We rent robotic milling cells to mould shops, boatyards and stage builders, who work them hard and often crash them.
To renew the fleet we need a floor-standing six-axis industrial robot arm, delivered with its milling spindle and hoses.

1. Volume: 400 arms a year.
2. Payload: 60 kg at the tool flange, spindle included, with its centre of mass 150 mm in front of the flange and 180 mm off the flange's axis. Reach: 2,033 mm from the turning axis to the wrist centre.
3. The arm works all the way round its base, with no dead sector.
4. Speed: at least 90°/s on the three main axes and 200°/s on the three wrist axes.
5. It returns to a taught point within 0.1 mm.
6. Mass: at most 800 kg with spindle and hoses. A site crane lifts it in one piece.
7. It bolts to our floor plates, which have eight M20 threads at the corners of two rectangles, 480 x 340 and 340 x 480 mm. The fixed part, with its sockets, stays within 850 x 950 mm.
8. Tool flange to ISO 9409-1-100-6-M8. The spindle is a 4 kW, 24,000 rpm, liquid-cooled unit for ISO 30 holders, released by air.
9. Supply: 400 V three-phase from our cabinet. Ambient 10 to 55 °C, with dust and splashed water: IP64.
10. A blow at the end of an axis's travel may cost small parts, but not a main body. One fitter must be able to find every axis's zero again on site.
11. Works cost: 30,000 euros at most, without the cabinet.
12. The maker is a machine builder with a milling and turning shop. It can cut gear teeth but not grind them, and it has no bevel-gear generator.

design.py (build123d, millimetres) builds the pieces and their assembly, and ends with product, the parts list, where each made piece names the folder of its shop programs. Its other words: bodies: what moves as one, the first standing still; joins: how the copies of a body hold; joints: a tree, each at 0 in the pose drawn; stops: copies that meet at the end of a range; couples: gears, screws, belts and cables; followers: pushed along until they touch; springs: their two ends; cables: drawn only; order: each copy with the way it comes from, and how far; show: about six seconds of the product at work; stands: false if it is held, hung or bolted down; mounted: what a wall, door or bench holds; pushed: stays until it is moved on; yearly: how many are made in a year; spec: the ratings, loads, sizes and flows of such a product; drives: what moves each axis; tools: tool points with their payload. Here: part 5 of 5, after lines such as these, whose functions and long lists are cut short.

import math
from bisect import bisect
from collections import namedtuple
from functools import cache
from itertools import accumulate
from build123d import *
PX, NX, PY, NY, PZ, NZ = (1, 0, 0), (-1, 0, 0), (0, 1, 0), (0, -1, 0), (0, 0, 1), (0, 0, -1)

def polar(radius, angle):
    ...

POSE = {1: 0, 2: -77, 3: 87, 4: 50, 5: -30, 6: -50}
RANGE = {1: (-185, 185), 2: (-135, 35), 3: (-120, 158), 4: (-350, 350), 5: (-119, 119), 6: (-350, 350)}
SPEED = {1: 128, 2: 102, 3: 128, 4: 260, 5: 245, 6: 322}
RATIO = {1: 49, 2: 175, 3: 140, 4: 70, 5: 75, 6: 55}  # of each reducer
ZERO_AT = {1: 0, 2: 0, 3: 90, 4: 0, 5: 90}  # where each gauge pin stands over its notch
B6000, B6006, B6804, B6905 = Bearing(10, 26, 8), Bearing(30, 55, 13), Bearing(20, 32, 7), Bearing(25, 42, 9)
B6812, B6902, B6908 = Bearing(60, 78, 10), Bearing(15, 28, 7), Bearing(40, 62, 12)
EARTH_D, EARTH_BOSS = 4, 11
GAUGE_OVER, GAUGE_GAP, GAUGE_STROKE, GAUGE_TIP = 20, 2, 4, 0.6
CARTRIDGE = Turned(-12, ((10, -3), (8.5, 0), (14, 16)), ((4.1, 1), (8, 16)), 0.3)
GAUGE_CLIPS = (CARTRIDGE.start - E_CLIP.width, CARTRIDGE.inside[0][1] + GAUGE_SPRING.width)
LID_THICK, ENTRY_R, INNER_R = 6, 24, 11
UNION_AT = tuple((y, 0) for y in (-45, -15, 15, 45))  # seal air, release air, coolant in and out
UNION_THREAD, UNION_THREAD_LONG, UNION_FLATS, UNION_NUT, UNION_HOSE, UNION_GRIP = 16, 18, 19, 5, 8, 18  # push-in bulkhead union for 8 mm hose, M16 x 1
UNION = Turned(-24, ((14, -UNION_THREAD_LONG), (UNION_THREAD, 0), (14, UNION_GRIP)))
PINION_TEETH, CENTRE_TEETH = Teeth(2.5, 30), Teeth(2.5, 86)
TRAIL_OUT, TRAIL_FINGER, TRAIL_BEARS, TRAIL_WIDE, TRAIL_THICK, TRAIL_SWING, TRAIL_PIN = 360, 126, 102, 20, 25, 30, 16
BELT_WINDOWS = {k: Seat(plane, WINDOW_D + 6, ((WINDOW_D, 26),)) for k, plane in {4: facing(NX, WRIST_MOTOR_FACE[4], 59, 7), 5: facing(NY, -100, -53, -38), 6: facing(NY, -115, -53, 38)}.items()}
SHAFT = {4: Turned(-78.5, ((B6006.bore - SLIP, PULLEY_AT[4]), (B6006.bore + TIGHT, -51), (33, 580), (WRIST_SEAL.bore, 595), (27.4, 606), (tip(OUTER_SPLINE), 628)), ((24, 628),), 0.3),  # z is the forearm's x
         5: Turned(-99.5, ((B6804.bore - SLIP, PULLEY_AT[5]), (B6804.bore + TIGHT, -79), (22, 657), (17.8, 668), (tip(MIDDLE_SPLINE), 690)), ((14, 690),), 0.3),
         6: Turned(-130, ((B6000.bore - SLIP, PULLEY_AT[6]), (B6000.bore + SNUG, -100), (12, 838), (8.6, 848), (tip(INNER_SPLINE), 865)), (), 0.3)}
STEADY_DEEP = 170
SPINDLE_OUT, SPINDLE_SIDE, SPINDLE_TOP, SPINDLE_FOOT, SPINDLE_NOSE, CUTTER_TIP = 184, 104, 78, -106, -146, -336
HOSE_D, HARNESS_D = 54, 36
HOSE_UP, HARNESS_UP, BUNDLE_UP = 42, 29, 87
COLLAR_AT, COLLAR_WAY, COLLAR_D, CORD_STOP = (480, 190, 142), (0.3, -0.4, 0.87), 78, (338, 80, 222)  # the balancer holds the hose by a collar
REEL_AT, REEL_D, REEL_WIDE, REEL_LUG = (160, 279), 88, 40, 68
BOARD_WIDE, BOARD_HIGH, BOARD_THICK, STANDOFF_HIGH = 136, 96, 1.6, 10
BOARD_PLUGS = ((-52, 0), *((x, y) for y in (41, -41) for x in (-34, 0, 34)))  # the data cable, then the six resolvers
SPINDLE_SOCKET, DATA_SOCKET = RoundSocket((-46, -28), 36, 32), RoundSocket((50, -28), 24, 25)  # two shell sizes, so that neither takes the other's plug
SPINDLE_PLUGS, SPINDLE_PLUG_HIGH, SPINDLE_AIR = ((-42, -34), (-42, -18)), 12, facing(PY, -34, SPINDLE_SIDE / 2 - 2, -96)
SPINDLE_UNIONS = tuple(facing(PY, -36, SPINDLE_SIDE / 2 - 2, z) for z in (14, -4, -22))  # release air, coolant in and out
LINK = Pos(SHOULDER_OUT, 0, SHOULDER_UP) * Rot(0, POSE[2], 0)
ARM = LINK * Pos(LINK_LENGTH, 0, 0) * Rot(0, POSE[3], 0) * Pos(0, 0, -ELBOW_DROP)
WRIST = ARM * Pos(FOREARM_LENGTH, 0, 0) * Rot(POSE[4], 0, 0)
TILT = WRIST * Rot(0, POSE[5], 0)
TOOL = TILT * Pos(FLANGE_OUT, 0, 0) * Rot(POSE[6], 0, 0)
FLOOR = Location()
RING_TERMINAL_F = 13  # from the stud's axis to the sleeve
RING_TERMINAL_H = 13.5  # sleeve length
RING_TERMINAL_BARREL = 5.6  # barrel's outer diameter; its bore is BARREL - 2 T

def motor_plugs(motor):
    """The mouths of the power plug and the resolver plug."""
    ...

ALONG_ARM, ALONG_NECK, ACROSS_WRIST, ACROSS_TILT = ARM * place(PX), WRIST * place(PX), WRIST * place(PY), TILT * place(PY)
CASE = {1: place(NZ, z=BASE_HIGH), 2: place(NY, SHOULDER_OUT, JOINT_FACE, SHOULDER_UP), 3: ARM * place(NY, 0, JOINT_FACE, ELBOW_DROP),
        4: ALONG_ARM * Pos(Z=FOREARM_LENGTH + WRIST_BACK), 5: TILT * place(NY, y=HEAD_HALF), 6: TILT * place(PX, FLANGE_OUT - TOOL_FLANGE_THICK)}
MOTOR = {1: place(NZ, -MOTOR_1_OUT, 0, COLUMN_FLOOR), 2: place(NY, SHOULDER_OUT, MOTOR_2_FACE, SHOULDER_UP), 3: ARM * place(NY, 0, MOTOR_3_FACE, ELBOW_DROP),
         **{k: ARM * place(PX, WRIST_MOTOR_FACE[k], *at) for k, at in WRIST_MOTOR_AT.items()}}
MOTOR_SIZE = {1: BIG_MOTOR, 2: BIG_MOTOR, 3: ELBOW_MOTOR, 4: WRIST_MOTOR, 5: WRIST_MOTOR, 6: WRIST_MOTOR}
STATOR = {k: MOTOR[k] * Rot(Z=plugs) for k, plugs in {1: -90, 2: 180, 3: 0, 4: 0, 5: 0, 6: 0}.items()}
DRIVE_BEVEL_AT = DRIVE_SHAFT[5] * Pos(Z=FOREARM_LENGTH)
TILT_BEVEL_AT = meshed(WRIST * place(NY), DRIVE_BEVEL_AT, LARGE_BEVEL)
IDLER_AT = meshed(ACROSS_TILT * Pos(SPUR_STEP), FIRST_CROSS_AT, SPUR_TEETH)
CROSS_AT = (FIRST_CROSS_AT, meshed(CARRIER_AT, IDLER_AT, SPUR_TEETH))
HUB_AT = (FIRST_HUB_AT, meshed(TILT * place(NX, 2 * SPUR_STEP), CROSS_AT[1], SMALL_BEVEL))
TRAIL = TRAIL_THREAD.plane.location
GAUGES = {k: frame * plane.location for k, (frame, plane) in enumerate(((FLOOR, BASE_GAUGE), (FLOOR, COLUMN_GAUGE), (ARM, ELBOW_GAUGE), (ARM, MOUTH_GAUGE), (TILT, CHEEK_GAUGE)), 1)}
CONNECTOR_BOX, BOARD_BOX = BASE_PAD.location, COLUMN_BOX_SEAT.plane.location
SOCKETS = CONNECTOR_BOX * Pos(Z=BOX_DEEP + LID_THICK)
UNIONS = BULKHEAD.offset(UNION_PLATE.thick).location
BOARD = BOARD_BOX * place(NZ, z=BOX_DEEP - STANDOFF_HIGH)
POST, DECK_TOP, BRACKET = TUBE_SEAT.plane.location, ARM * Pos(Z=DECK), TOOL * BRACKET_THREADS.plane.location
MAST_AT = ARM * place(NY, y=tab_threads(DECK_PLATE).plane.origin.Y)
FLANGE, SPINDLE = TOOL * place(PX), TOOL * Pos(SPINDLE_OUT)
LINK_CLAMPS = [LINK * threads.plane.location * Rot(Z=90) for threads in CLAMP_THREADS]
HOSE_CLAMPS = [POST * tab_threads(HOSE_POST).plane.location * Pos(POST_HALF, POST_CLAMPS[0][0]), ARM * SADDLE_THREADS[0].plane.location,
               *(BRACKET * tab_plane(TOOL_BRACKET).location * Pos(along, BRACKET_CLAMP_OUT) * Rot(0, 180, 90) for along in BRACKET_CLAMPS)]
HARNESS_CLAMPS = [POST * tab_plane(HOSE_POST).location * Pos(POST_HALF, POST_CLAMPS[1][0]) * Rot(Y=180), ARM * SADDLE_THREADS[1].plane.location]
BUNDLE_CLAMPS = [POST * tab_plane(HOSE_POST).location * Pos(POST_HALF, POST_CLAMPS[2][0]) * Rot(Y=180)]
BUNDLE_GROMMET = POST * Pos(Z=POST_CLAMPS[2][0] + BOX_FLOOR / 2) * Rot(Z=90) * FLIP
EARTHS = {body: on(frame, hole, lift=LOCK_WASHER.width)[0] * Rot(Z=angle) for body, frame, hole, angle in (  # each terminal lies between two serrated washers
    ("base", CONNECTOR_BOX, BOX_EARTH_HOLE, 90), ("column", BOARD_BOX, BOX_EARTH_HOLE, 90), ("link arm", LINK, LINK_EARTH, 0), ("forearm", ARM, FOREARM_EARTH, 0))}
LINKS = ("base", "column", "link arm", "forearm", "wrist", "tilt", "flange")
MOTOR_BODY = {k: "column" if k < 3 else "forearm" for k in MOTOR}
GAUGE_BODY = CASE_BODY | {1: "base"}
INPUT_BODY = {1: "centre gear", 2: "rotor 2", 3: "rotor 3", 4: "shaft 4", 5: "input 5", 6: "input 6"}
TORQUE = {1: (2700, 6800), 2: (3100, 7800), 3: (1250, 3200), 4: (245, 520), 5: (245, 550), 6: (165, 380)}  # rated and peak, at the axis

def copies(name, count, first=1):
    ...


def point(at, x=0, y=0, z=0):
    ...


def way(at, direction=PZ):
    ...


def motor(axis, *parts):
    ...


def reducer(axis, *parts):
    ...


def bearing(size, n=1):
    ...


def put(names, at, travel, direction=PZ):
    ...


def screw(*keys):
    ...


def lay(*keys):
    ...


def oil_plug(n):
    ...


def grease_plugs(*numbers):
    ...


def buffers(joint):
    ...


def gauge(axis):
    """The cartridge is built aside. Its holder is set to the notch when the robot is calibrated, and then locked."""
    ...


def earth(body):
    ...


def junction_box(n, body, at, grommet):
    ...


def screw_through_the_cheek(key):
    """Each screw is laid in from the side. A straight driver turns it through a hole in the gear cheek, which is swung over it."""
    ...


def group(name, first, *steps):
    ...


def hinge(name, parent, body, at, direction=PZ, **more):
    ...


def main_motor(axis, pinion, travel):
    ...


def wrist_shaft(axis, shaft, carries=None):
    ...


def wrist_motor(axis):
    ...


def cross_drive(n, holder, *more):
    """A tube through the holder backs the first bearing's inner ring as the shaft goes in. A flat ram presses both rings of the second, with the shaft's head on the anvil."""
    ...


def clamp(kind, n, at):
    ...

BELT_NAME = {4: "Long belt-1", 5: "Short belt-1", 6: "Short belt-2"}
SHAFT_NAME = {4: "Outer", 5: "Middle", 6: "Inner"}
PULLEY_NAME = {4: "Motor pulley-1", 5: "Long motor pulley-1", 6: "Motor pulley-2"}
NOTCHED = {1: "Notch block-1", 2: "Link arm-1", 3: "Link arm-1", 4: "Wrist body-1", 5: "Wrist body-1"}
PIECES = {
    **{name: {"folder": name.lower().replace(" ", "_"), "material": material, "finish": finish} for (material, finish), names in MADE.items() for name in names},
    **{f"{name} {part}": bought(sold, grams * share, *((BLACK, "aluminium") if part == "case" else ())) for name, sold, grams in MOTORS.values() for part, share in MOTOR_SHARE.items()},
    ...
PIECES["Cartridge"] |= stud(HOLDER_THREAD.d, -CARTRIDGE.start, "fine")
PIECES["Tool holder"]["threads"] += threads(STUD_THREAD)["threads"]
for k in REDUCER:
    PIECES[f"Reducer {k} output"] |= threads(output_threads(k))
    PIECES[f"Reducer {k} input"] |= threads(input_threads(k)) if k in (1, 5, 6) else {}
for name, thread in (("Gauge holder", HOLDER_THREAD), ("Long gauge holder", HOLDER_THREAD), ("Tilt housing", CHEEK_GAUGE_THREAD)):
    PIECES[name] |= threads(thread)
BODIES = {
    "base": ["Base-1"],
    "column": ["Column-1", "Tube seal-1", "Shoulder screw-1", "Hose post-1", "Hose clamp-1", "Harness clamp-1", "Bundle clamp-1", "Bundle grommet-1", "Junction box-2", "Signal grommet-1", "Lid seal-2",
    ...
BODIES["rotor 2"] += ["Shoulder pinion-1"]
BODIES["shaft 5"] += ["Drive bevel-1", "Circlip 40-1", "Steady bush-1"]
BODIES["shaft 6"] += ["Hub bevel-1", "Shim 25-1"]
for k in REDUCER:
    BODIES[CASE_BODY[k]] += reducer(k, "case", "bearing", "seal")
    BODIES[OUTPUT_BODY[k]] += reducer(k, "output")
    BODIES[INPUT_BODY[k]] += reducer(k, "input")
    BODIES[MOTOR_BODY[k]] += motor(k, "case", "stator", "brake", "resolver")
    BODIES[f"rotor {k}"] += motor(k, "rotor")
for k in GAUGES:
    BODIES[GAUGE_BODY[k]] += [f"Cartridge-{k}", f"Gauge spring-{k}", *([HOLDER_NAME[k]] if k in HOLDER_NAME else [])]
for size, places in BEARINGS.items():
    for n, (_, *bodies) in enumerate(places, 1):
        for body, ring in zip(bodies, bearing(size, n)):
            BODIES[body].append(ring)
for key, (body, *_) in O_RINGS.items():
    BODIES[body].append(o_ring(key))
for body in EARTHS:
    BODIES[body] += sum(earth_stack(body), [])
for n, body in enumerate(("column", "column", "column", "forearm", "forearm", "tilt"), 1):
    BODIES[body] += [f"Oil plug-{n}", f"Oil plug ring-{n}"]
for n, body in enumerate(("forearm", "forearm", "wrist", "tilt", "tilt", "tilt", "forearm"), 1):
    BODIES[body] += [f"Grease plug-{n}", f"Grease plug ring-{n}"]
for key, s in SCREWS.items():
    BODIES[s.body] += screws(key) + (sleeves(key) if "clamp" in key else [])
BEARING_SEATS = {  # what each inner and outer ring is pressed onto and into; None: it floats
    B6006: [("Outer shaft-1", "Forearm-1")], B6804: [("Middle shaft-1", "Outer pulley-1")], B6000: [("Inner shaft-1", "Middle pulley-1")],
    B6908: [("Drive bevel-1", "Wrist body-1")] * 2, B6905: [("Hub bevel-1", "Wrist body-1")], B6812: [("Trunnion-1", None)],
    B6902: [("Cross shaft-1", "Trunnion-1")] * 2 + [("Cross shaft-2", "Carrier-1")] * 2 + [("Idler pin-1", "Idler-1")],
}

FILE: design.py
PRESSED = [("Guide tube-1", "Base-1"), ("Stop pin-1", "Base-1"), ("Idler pin-1", "Gear cover-1"), ("Flange dowel-1", "Tool flange-1"), ("Tube seal-1", "Column-1"), ("Elbow seal-1", "Forearm-1"),
           ("Wrist seal-1", "Rear housing-1"), ("Cheek seal-1", "Tilt housing-1"), ("Nose cap-1", "Wrist body-1"), ("Cable grommet-1", "Junction box-1"), ("Signal grommet-1", "Junction box-2"),
           ("Bundle grommet-1", "Bundle clamp-1"),  # the clamp's halves are closed round it
           ("Cutter-1", "Tool holder-1"),
           *((name, "Column-1") for name in copies("Buffer post", 2)), *((name, "Belt housing-1") for name in copies("Window plug", 3)),
           ("Steady bush-1", "Middle shaft-1"), ("Dowel-3", "Forearm-1"), ("Diamond pin-6", "Forearm-1"),
           *zip(copies("Diamond pin", 5) + copies("Dowel", 2), [*["Wrist body-1"] * 2, "Tool flange-1", *["Spindle plate-1"] * 4]),
           *((name, "Tilt housing-1") for name in copies("Cover dowel", 2)), *((name, "Link arm-1") for name in copies("Core plug", 2)),
           *(pair for size, seats in BEARING_SEATS.items() for n, seat in enumerate(seats, 1) for pair in zip(bearing(size, n), seat) if pair[1])]
SNAPPED = [("Circlip 12-1", "Cross shaft-1"), ("Circlip 12-2", "Cross shaft-2"), ("Circlip 40-1", "Drive bevel-1"), ("Circlip 42-1", "Wrist body-1"),
           ("Pull stud-1", "Spindle drawbar-1"), *((clip, f"Gauge pin-{k}") for k in GAUGES for clip in copies("E-clip", 2, 2 * k - 1))]
# Retaining compound takes the play out of the keyed hubs and the fixed splines, whose torque reverses
BONDED = [*((f"{name} pulley-1", f"{name} shaft-1") for name in SHAFT_NAME.values()),
          *zip(copies("Spur gear", 2), copies("Cross shaft", 2)), ("Tilt bevel-1", "Reducer 5 input-1"), ("Hub bevel-2", "Reducer 6 input-1")]

AXES = {1: (CASE[1], PZ), 2: (CASE[2], NZ), 3: (CASE[3], NZ), 4: (CASE[4], PZ), 5: (ACROSS_WRIST, PZ), 6: (CASE[6], PZ)}
JOINTS = [
    # The ranges are the bare robot's: with the hose package on, the controller keeps the wrist within less
    *(hinge(f"A{k}", LINKS[k - 1], LINKS[k], *AXES[k], range=[end - POSE[k] for end in RANGE[k]]) for k in AXES),
    hinge("spindle", "flange", "cutter", SPINDLE),
    *(hinge(f"gauge {k}", GAUGE_BODY[k], f"gauge pin {k}", at, NZ, type="slide", range=[0, GAUGE_STROKE], after={f"A{k}": ZERO_AT[k] - POSE[k]}) for k, at in GAUGES.items()),
    hinge("trailing stop", "column", "trailing stop", TRAIL, range=[-TRAIL_SWING, TRAIL_SWING]),
    *(hinge(f"rotor {k}", MOTOR_BODY[k], f"rotor {k}", at) for k, at in MOTOR.items()),
    # Shafts 5 and 6 turn with axis 4 too, and shaft 6 with axis 5, and their motors make up for it; the couples leave those shares out
    *(hinge(body, parent, body, at) for body, parent, at in (
        ("centre gear", "column", CASE[1]), ("shaft 4", "forearm", CASE[4]), ("shaft 5", "wrist", DRIVE_BEVEL_AT), ("input 5", "wrist", TILT_BEVEL_AT),
        ("shaft 6", "wrist", HUB_AT[0]), ("cross shaft", "tilt", CROSS_AT[0]), ("idler", "tilt", IDLER_AT), ("lay shaft", "tilt", CROSS_AT[1]), ("input 6", "tilt", HUB_AT[1]))),
]
COUPLES = [
    *({"follows": INPUT_BODY[k], "drive": f"A{k}", "ratio": RATIO[k] * (1 if k in (3, 4) else -1), "between": reducer(k, "input", "case" if k == 5 else "output"), "unit": True} for k in AXES),
    {"follows": "rotor 1", "drive": "centre gear", "ratio": -CENTRE_TEETH.count / PINION_TEETH.count, "between": ["Pinion-1", "Centre gear-1"]},
    *({"follows": follows, "drive": drive, "ratio": -1, "between": gears} for follows, drive, *gears in (
        ("shaft 5", "input 5", "Drive bevel-1", "Tilt bevel-1"), ("lay shaft", "input 6", "Cross shaft-2", "Hub bevel-2"), ("idler", "lay shaft", "Idler-1", "Spur gear-2"),
        ("cross shaft", "idler", "Spur gear-1", "Idler-1"), ("shaft 6", "cross shaft", "Hub bevel-1", "Cross shaft-1"))),
    *({"follows": f"rotor {k}", "drive": f"shaft {k}", "between": [PULLEY_NAME[k], f"{name} pulley-1"], "belt": BELT_NAME[k]} for k, name in SHAFT_NAME.items()),
]
# Motor 6 turns with both axis 4 and axis 5; only the latter is named
DRIVES = [{"joint": f"A{k}", "by": motor(k, "stator", "rotor"), "rated": rated, "peak": peak, "speed": SPEED[k], "brake": True, **({"with": f"A{k - 1}"} if k > 4 else {})}
          for k, (rated, peak) in TORQUE.items()] + [{"joint": "spindle", "by": ["Spindle-1", "Spindle shaft-1"], "rated": 3.2, "peak": 4, "speed": 24000 * 6}]

# Oil, grease, and the liquid sealant under the motors and the boxes have no step
ORDER = [
    group("base", "Base-1", put("Guide tube-1", FLOOR, 40), put("Stop pin-1", FLOOR, 75), put("Drain plug ring-1", FLOOR, 10, PY), put("Drain plug-1", FLOOR, 15, PY), *lay("output 1"),
          group("column", "Column-1", *lay("case 1", "case 2", "motor 1", "motor 2"),
                group("reducer 1", reducer(1), put("Centre gear-1", FLOOR, 20), *screw("centre gear")), put("@reducer 1", CASE[1], 70), *screw("case 1"),
                put("Notch block-1", CASE[1], 60), *screw("notch block"),
                put("Trailing stop-1", TRAIL, 20), put("Shoulder screw-1", TRAIL, 45),
                *(step for n in (1, 2) for step in (group(f"post {n}", f"Buffer post-{n}", put(f"Buffer-{n}", TRAIL, 62, NZ)), put(f"@post {n}", TRAIL, 40)))),
          put("@column", FLOOR, 200), *screw("output 1")),  # on a turning stand, through the open foot
    {"put": ["@base"]}, put("Tube seal-1", FLOOR, 30), *gauge(1),
    *main_motor(1, "Pinion-1", 60), *oil_plug(1),
    put(reducer(2), CASE[2], 85), *screw("case 2"), *buffers("Shoulder"), *gauge(2),
    group("link arm", "Link arm-1", put(copies("Core plug", 2), LINK, 15, PY), *lay("output 2", "output 3")), put("@link arm", CASE[2], 60), put("Shoulder ring-1", CASE[2], 100), *screw("output 2"),
    put("Shoulder pinion-1", MOTOR[2], 230, NZ), *main_motor(2, "Shoulder hub-1", 230), *oil_plug(2), *oil_plug(3), *earth("link arm"),
    group("forearm", "Forearm-1", *oil_plug(4), *oil_plug(5), *grease_plugs(7), put("Elbow seal-1", CASE[3], 60), *lay("case 3"), put(reducer(3), CASE[3], 50), *screw("case 3"),
          *buffers("Elbow"), *gauge(3), put(bearing(B6006), ARM, 20, NX),
          put(copies("Washer", 3, 3), ARM, 10, NX), *screw("retainers"), *earth("forearm"), *wrist_shaft(4, "Outer shaft-1", B6804),
          group("middle shaft", "Middle shaft-1", put("Steady bush-1", ALONG_ARM, STEADY_DEEP + 10)),
          *wrist_shaft(5, "@middle shaft", B6000), *wrist_shaft(6, "Inner shaft-1"),
          group("rear housing", "Rear housing-1", put("Wrist seal-1", ALONG_ARM, 40), *lay("case 4"), *grease_plugs(1, 2)),
          put("@rear housing", ALONG_ARM, 290), put(reducer(4), ALONG_ARM, 280), *screw("case 4"),
          put(["Dowel-3", "Diamond pin-6"], ARM, 10, NX), put("Belt gasket-1", ARM, 70, NX), put("Belt housing-1", ARM, 70, NX), *screw("belt housing"), *wrist_motor(4), *wrist_motor(5), *wrist_motor(6),
          *(put(f"Window plug-{k - 3}", ARM * seat.plane.location, 12) for k, seat in BELT_WINDOWS.items())),
    put("@forearm", ARM, 50, PY), put("Elbow ring-1", CASE[3], 60), *screw("output 3"), *main_motor(3, "Elbow pinion-1", 270),
    group("wrist", "Wrist body-1", put("Diamond pin-1", WRIST, 10, NX), *lay("output 5", "trunnion"),
          put("Hub bevel-1", WRIST, 35, PX), put("Shim 25-1", WRIST, 20, PX), put(bearing(B6905), WRIST, 20, PX), put("Circlip 42-1", WRIST, 10, PX), put("Nose cap-1", WRIST, 8, PX),
          group("drive bevel", "Drive bevel-1", put(bearing(B6908), WRIST, 100, NX), put("Spacer sleeve-1", WRIST, 90, NX), put(bearing(B6908, 2), WRIST, 20, NX), put("Circlip 40-1", WRIST, 8, NX)),
          put("@drive bevel", WRIST, 150, NX), *lay("output 4")),
    put("@wrist", ALONG_ARM, 210), *screw("output 4"), group("tilt housing", "Tilt housing-1", put("Cheek seal-1", CASE[5], 25)), put("@tilt housing", TILT, 140, PX),
    put("Diamond pin-2", ACROSS_WRIST, 60),  # through the open cheek, with a C-frame whose anvil reaches behind the wrist body's disc
    group("reducer 5", reducer(5), put("Shim 12-1", CASE[5], 15), put("Tilt bevel-1", CASE[5], 15), put("Washer-1", CASE[5], 10), *screw("tilt bevel")),
    put("@reducer 5", ACROSS_TILT, 70), *screw_through_the_cheek("output 5"), *cross_drive(1, "trunnion", put(bearing(B6812), ACROSS_WRIST, 40)),
    group("cap", "Cap-1", *lay("case 5")), put("@cap", ACROSS_TILT, 10), put("Cap ring-1", ACROSS_TILT, 12), *screw("case 5"),  # the support bearing has centred the housing by now
    *cross_drive(2, "carrier"), put(copies("Cover dowel", 2), CASE[5], 10),
    group("gear cover", "Gear cover-1", group("idler", "Idler-1", put(bearing(B6902, 5), IDLER_AT, 12)), put("@idler", IDLER_AT, 15), put("Idler pin-1", IDLER_AT, 25), *oil_plug(6)),
    put("Cover gasket-1", CASE[5], 20), put("@gear cover", CASE[5], 20), *screw("gear cover"), *lay("case 6"),
    group("reducer 6", reducer(6), put("Shim 12-2", HUB_AT[1], 25), put("Hub bevel-2", HUB_AT[1], 25), put("Washer-2", HUB_AT[1], 10), *screw("hub bevel")),
    put("@reducer 6", CASE[6], 40), *screw("case 6"),
    group("tool flange", "Tool flange-1", put("Diamond pin-3", FLANGE, 10, NZ)), put("@tool flange", FLANGE, 10), *screw("output 6"), put("Flange dowel-1", FLANGE, 10),
    *grease_plugs(3, 4, 5, 6), *gauge(4), *gauge(5), put("Notch finger-1", ACROSS_TILT, 20), *screw("notch finger"),
    group("unions", "Union plate-1", put(copies("Hose union", 4), UNIONS, 26), put(copies("Union nut", 4), UNIONS, 24, NZ)), put("@unions", UNIONS, 30), *screw("union plate"),
    *junction_box(1, "base", CONNECTOR_BOX, "Cable grommet-1"),
    group("sockets", "Connector plate-1", put(["Motor socket-1", "Spindle socket-1", "Data socket-1"], SOCKETS, 20), *screw("sockets")),
    put("@sockets", SOCKETS, 20), *screw("base lid"), *junction_box(2, "column", BOARD_BOX, "Signal grommet-1"),
    group("board", "Board lid-1", put(copies("Standoff", 4), BOARD, 10), put(copies("Bonded seal M3", 4), BOARD_BOX, 5), *screw("standoffs"), put("Resolver board-1", BOARD, 10), *screw("board")),
    put("@board", BOARD_BOX, 30), *screw("column lid"),
    put("Hose post-1", POST, 20), *screw("hose post"), *clamp("bundle", 1, BUNDLE_CLAMPS[0]), put("Bundle grommet-1", POST, 30),
    *clamp("hose", 1, HOSE_CLAMPS[0]), *clamp("harness", 1, HARNESS_CLAMPS[0]),
    *clamp("link", 1, LINK_CLAMPS[0]), *clamp("link", 2, LINK_CLAMPS[1]), *clamp("hose", 2, HOSE_CLAMPS[1]), *clamp("harness", 2, HARNESS_CLAMPS[1]),
    put("Deck plate-1", ARM, 20), *screw("deck plate"), put("Mast-1", MAST_AT, 20), *screw("mast"), put("Balancer-1", MAST_AT, 20, NZ), *screw("balancer"),
    put("Centring disc-1", FLANGE, 25), put("Adapter-1", FLANGE, 20), *screw("adapter"),
    group("spindle", ["Spindle-1", "Spindle shaft-1", "Spindle drawbar-1"], group("plate", "Spindle plate-1", put(["Dowel-1", "Diamond pin-4"], FLANGE, 10, NZ), put(["Dowel-2", "Diamond pin-5"], FLANGE, 10)),
          put("@plate", FLANGE, 20, NZ), *screw("spindle")),
    put("@spindle", FLANGE, 20), *screw("spindle plate", "spare"),
    put("Tool bracket-1", BRACKET, 20), *screw("tool bracket"), *clamp("hose", 3, HOSE_CLAMPS[2]), *clamp("hose", 4, HOSE_CLAMPS[3]),
    group("tool", "Tool holder-1", put("Pull stud-1", SPINDLE, 22)), put("@tool", SPINDLE, 80, NZ), put("Cutter-1", SPINDLE, 45, NZ), put("Collet nut-1", SPINDLE, 120, NZ),
]


def via(body, frame, *stations):
    """Stations (x, y, z) or (x, y, z, heading) of a cable's way."""
    return [(body, Vector(point(frame, *s[:3])), Vector(way(frame, s[3])) if s[3:] else None) for s in stations]


def headed(route):
    ways = [(b[1] - a[1]).normalized() for a, b in zip(route, route[1:])]
    return [(body, at, (ways[k - 1] + ways[k] if heading is None else heading).normalized()) for k, (body, at, heading) in enumerate(route)]


def strand(route, radius, angle):
    """One lead of a bundle, which keeps its side all the way."""
    side, lead = Vector(1, 1, 0), []
    for body, at, heading in headed(route):
        side = (side - heading * side.dot(heading)).normalized()
        lead.append((body, Plane(at, side, heading).from_local_coords(polar(radius, angle)), heading))
    return lead


def plug(axis, which):
    return via(MOTOR_BODY[axis], STATOR[axis] * motor_plugs(MOTOR_SIZE[axis])[which].location, (0, 0, 12, NZ), (0, 0, 0, NZ))


def riser(u, v):
    """Up through the guide tube, where it twists, to the clamp over axis 1."""
    return via("base", FLOOR, (v, u, 280, PZ)) + via("column", BUNDLE_GROMMET, (u, v, 20, NZ), (u, v, -10, NZ))


def inlet(x, y, angle, radius=ENTRY_R):
    """From a socket in the connector plate, through the box's grommet into the base."""
    u, v = polar(radius, angle)
    return via("base", SOCKETS, (x, y, -16, NZ), (u, v, -64, NZ), (u, v, -120, NZ)) + riser(u, v)


def hose_inlet(x, y, angle, radius=ENTRY_R):
    """From a union in the bulkhead, under the cables, into the base."""
    return via("base", UNIONS, (x, y, UNION.start + UNION_GRIP, NZ), (x, y, -90, NZ)) + riser(*polar(radius, angle))


def into_well(u, v):
    return via("column", BOARD, (u, v, 50, PZ), (u, v, 100, PZ), (u - 60, v + 20, 200 + u, (-0.6, 0.7, 0.4)), (u - 78, 110, 230 + v, PY))


def back(route):
    return [(body, at, -heading) for body, at, heading in route[::-1]]


def terminal(body):
    return via(body, EARTHS[body] * Pos(RING_TERMINAL_F, 0, RING_TERMINAL_BARREL / 2), (RING_TERMINAL_H + 15, 0, 0, NX), (5.4, 0, 0, NX))


def board_lead(n):
    """From a plug on the board into the column's well."""
    x, y = BOARD_PLUGS[n]
    u, v = polar(ENTRY_R, 36 * round(math.degrees(math.atan2(y, x)) / 36))
    return via("column", BOARD, (x, y, BOARD_THICK, PZ)) + into_well(u, v)


def cable(d, route, finish="black rubber"):
    return {"d": d, "finish": finish, "through": [[body, [round(v, 1) for v in at], [round(v, 3) for v in heading]] for body, at, heading in headed(route)]}


# Both conduits pass behind the link arm's sweep. At the elbow they bow outward, 630 and 700 long, of which the stretched arm takes 565 and 620.
HARNESS = (via("column", FLOOR, (0, -58, 806, PZ), (0, -58, 842, PZ), (-35, -155, 975), (-70, -330, 905))
           + via("link arm", FLOOR, (30, -345, 705), (170, -325, 660), (295, -320, 715))
           + via("link arm", LINK, (20, -318, 0, PX), (205, -307, 0, PX), (660, -281, 0, PX), (772, -295, -14))
           + via("forearm", ARM, (129, -314, 58), (207, -231, 109), (178, -14, 133, PY), (178, 26, 133, PY)))

HOSE = (via("column", FLOOR, (0, -135, 812, NZ), (0, -135, 778, NZ), (60, -215, 625))
        + via("link arm", FLOOR, (230, -370, 600)) + via("link arm", LINK, (0, -378, 0), (205, -358, 0, PX), (660, -332, 0, PX), (755, -334, -33))
        + via("forearm", ARM, (226, -331, 45), (292, -238, 106), (256, -14, 134, PY), (256, 14, 134, PY), (262, 180, 30), (366, 295, -82), (*COLLAR_AT, COLLAR_WAY))
        + via("flange", ARM, (616, 70, 268), (822, -130, 322)) + via("flange", HOSE_CLAMPS[2], (0, 12, HOSE_UP, PY), (0, 42, HOSE_UP, PY)))
BEHIND_ELBOW = via("forearm", ARM, (100, 120, 146), (-20, 150, 146, NX), (-150, 190, 110, (-1, 0.1, -0.7)))
OVER_POST = via("column", FLOOR, (-14, 4, 790, PZ), (20, 0, 865), (40, -85, 915, (0, -1, -0.2)))
SHOULDER_LOOP = via("column", FLOOR, (0, 76, 860, PZ), (14, 112, 958), (48, 210, 975), (110, 284, 890, (0.4, 0.1, -1)))  # for the leads of motor 2
COLLAR = ARM * Plane(COLLAR_AT, Vector(PY).cross(Vector(COLLAR_WAY)), COLLAR_WAY).location
CORD_BALL = ARM * Plane(CORD_STOP, z_dir=(1, 0.9, -0.55)).location
CORD_END = Plane(point(COLLAR, -COLLAR_D / 2), z_dir=Vector(point(COLLAR, -COLLAR_D / 2)) - CORD_BALL.position).location
EARTH_GREEN = "#7fa82c plastic"
CABLES = [
    cable(HARNESS_D, HARNESS, "black plastic"),  # this and the next two are the conduits in which the leads run
    cable(HOSE_D, HOSE, "black plastic"),
    cable(HARNESS_D, SHOULDER_LOOP, "black plastic"),
    cable(12, inlet(45, 26, 0) + via("column", FLOOR, (-4, 70, 790), (-30, 180, 800), (-85, 205, 780)) + plug(1, 0)),
    cable(12, inlet(24, 26, 36) + strand(SHOULDER_LOOP, 8, 0) + plug(2, 0)),
    cable(10, inlet(4, 26, 72) + strand(HARNESS, 11, 0) + via("forearm", ARM, (190, 200, 100)) + plug(3, 0)),
    *(cable(8, inlet(48 - 15 * k, 26, 36 * (k - 1)) + strand(HARNESS, 11, 90 * (k - 3)) + strand(BEHIND_ELBOW, 9, 120 * k) + plug(k, 0)) for k in SHAFT),
    *(cable(12, inlet(SPINDLE_SOCKET.at[0] + 7 * side, SPINDLE_SOCKET.at[1], 234 + 18 * side) + strand(OVER_POST + HOSE, 12, 90 + 60 * side)
            + via("flange", TOOL, (74 + 7 * side, -74, 130 + 7 * side, PY), (66, y, 160, (0.2, 0, 1)), (102, y, 184, PX))
            + via("flange", SPINDLE, (x, y, 130, NZ), (x, y, SPINDLE_TOP + SPINDLE_PLUG_HIGH, NZ))) for side, (x, y) in zip((1, -1), SPINDLE_PLUGS)),
    cable(6, board_lead(1) + via("column", FLOOR, (20, 110, 820), (-120, 210, 810)) + plug(1, 1)),
    cable(6, board_lead(2) + strand(SHOULDER_LOOP, 8, 180) + plug(2, 1)),
    cable(6, board_lead(3) + strand(HARNESS, 11, 45) + via("forearm", ARM, (205, 200, 70)) + plug(3, 1)),
    *(cable(6, board_lead(k) + strand(HARNESS, 11, 90 * (k - 3) + 45) + strand(BEHIND_ELBOW, 9, 120 * k + 60) + plug(k, 1)) for k in SHAFT),
    cable(7, inlet(*DATA_SOCKET.at, 324) + via("column", FLOOR, (26, 36, 765)) + back(board_lead(0))),
    cable(EARTH_D, via("base", SOCKETS, (-50, 26, -16, NZ), (-58, 42, -46, NZ)) + terminal("base"), EARTH_GREEN),
    cable(EARTH_D, inlet(-50, 16, 0, INNER_R) + via("column", FLOOR, (46, 24, 750)) + back(into_well(0, 0)) + via("column", BOARD_BOX, (-14, 22, 36), (-46, 44, 28)) + terminal("column"), EARTH_GREEN),
    cable(EARTH_D, inlet(-50, 36, 120, INNER_R) + strand(HARNESS[:8], 2.5, 0) + via("link arm", LINK, (70, -270, 0, PY)) + terminal("link arm"), EARTH_GREEN),
    cable(EARTH_D, inlet(-44, 14, 240, INNER_R) + strand(HARNESS, 2.5, 180) + via("forearm", ARM, (140, 126, 112)) + terminal("forearm"), EARTH_GREEN),
    cable(UNION_HOSE, hose_inlet(*UNION_AT[0], 288) + strand(OVER_POST + HOSE, 12, 270)
          + via("flange", TOOL, (68, -60, 160), (0, -44, 135), (-20, -58, 62), (-24, -76, 0), (-15, -76, -55), (20, -66, -95), (62, 10, -92, PY), (104, 92, -96, PX))
          + via("flange", SPINDLE * SPINDLE_AIR.location, (0, 0, 12, NZ), (0, 0, 3, NZ)), "#1f5fc4 plastic"),
    *(cable(UNION_HOSE, hose_inlet(*at, 120 * k + 60, INNER_R) + strand(OVER_POST + HOSE, 13, angle) + via("flange", TOOL, (70 + 9 * k, -66, 122, PY), (70 + 9 * k, 70, 118, PY), (104 + 9 * k, 90, 60 - 9 * k))
            + via("flange", SPINDLE * union.location, (0, 0, 12, NZ), (0, 0, 3, NZ)), "black plastic") for k, (at, angle, union) in enumerate(zip(UNION_AT[1:], (90, 220, 320), SPINDLE_UNIONS))),
    cable(2, via("forearm", MAST_AT * Pos(*REEL_AT), (53, 5.5, -12, (1, -0.5, -0.8))) + via("forearm", CORD_BALL, (0, 0, 0, PZ)) + via("forearm", CORD_END, (0, 0, -88, PZ), (0, 0, 0, PZ)), "steel"),
    cable(COLLAR_D, via("forearm", COLLAR, (0, 0, -12, PZ), (0, 0, 12, PZ)), "black plastic"),
    cable(15, via("forearm", CORD_BALL, (0, 0, -8, PZ), (0, 0, 8, PZ))),
    cable(9, via("forearm", CORD_END, (0, 0, -88, PZ), (0, 0, -68, PZ))),
    cable(10, via("forearm", CORD_END, (0, 0, -22, PZ), (0, 0, 0, PZ)), "steel"),
]

product = {
    "name": "Six-axis industrial robot arm with milling spindle",
    "yearly": 400,
    "pieces": PIECES,
    "bodies": BODIES,
    "joins": [[*pair, "press"] for pair in PRESSED] + [[*pair, "snap"] for pair in SNAPPED] + [[*pair, "glue"] for pair in BONDED],
    "joints": JOINTS,
    "couples": COUPLES,
    "followers": [{"joint": "trailing stop", "between": ["Trailing stop-1", "Stop pin-1"], "pushed": True}],
    "stops": [{"joint": "trailing stop", "at": at, "between": ["Trailing stop-1", f"Buffer-{n}"]} for n, at in enumerate((TRAIL_SWING, -TRAIL_SWING), 1)]
    + [{"joint": f"gauge {k}", "at": at, "between": pair} for k in GAUGES for at, pair in ((0, [f"E-clip-{2 * k - 1}", f"Cartridge-{k}"]), (GAUGE_STROKE, [f"Gauge pin-{k}", NOTCHED[k]]))],
    "springs": [{"copy": f"Gauge spring-{k}", "from": [GAUGE_BODY[k], point(at, z=CARTRIDGE.inside[0][1])], "to": [f"gauge pin {k}", point(at, z=GAUGE_CLIPS[1])]} for k, at in GAUGES.items()],
    "drives": DRIVES,
    "tools": [{"on": "Tool flange-1", "at": point(TOOL), "payload_kg": 60}],  # the spindle is part of it, and its rated centre lies 150 out and 180 aside
    # Rails, all from the control cabinet. That holds the fuses, the overload guard of each motor, and the contactor which stays open after a stop or a loss of supply;
    # its stop button takes the drives' torque away and drops the brakes.
    #   400 V three-phase from six servo amplifiers, by the motor socket: motors 1 and 2, 11 A (32 A peak, 4 x 2.5 mm2); motor 3, 6 A (18 A, 4 x 1.5 mm2);
    #     motors 4 to 6, 2.8 A (7 A, 4 x 0.75 mm2).
    #   Earth, by the motor socket: a core of each motor's cable, and a lead of 4 mm2 to a screw of its own on base, column, link arm and forearm.
    #   24 V, 5 A from the brake output, by the motor socket: one pair in each motor cable.
    #   24 V, 0.3 A and RS-485, by the data socket, to the resolver board, which excites and reads the six resolvers and winding sensors (the 6 mm cables, of screened twisted pairs).
    #   400 V, 9 A and earth from the spindle's inverter, and the lead of its encoder, thermistor and clamp sensor, by the spindle socket, to two plugs on the spindle.
    #   By the four unions in the bulkhead, outside the box and below it: air for the spindle's seal, air at 6 bar from the cabinet's valve to release the tool, and 2 l/min of coolant from a chiller and back (700 W at 5 K).
    "cables": CABLES,
    "order": ORDER,
    "show": [{"move": {"A1": -40, "A2": 14, "A3": -4, "A4": -50, "A5": 12, "A6": 50}, "seconds": 1.5},
             {"move": {"A1": 25, "A2": 24, "A3": -20, "A5": 18, "spindle": 3600}, "seconds": 2, "steady": True},
             {"move": {"A1": 50, "A2": -12, "A3": -25, "A4": 70, "A5": 122, "A6": -120}, "seconds": 1.5},
             {"move": {f"A{k}": 0 for k in AXES}, "seconds": 1.5}],
    "stands": False,
    "mounted": ["Base-1"],
    "spec": {"grams": 665000 + 25000, "volts": 400, "watts": 7300, "ip": 64, "celsius": [10, 55], "mates": [["Tool flange-1", "PCD 100"]]},  # 25 kg of spindle and hose package, estimated
}
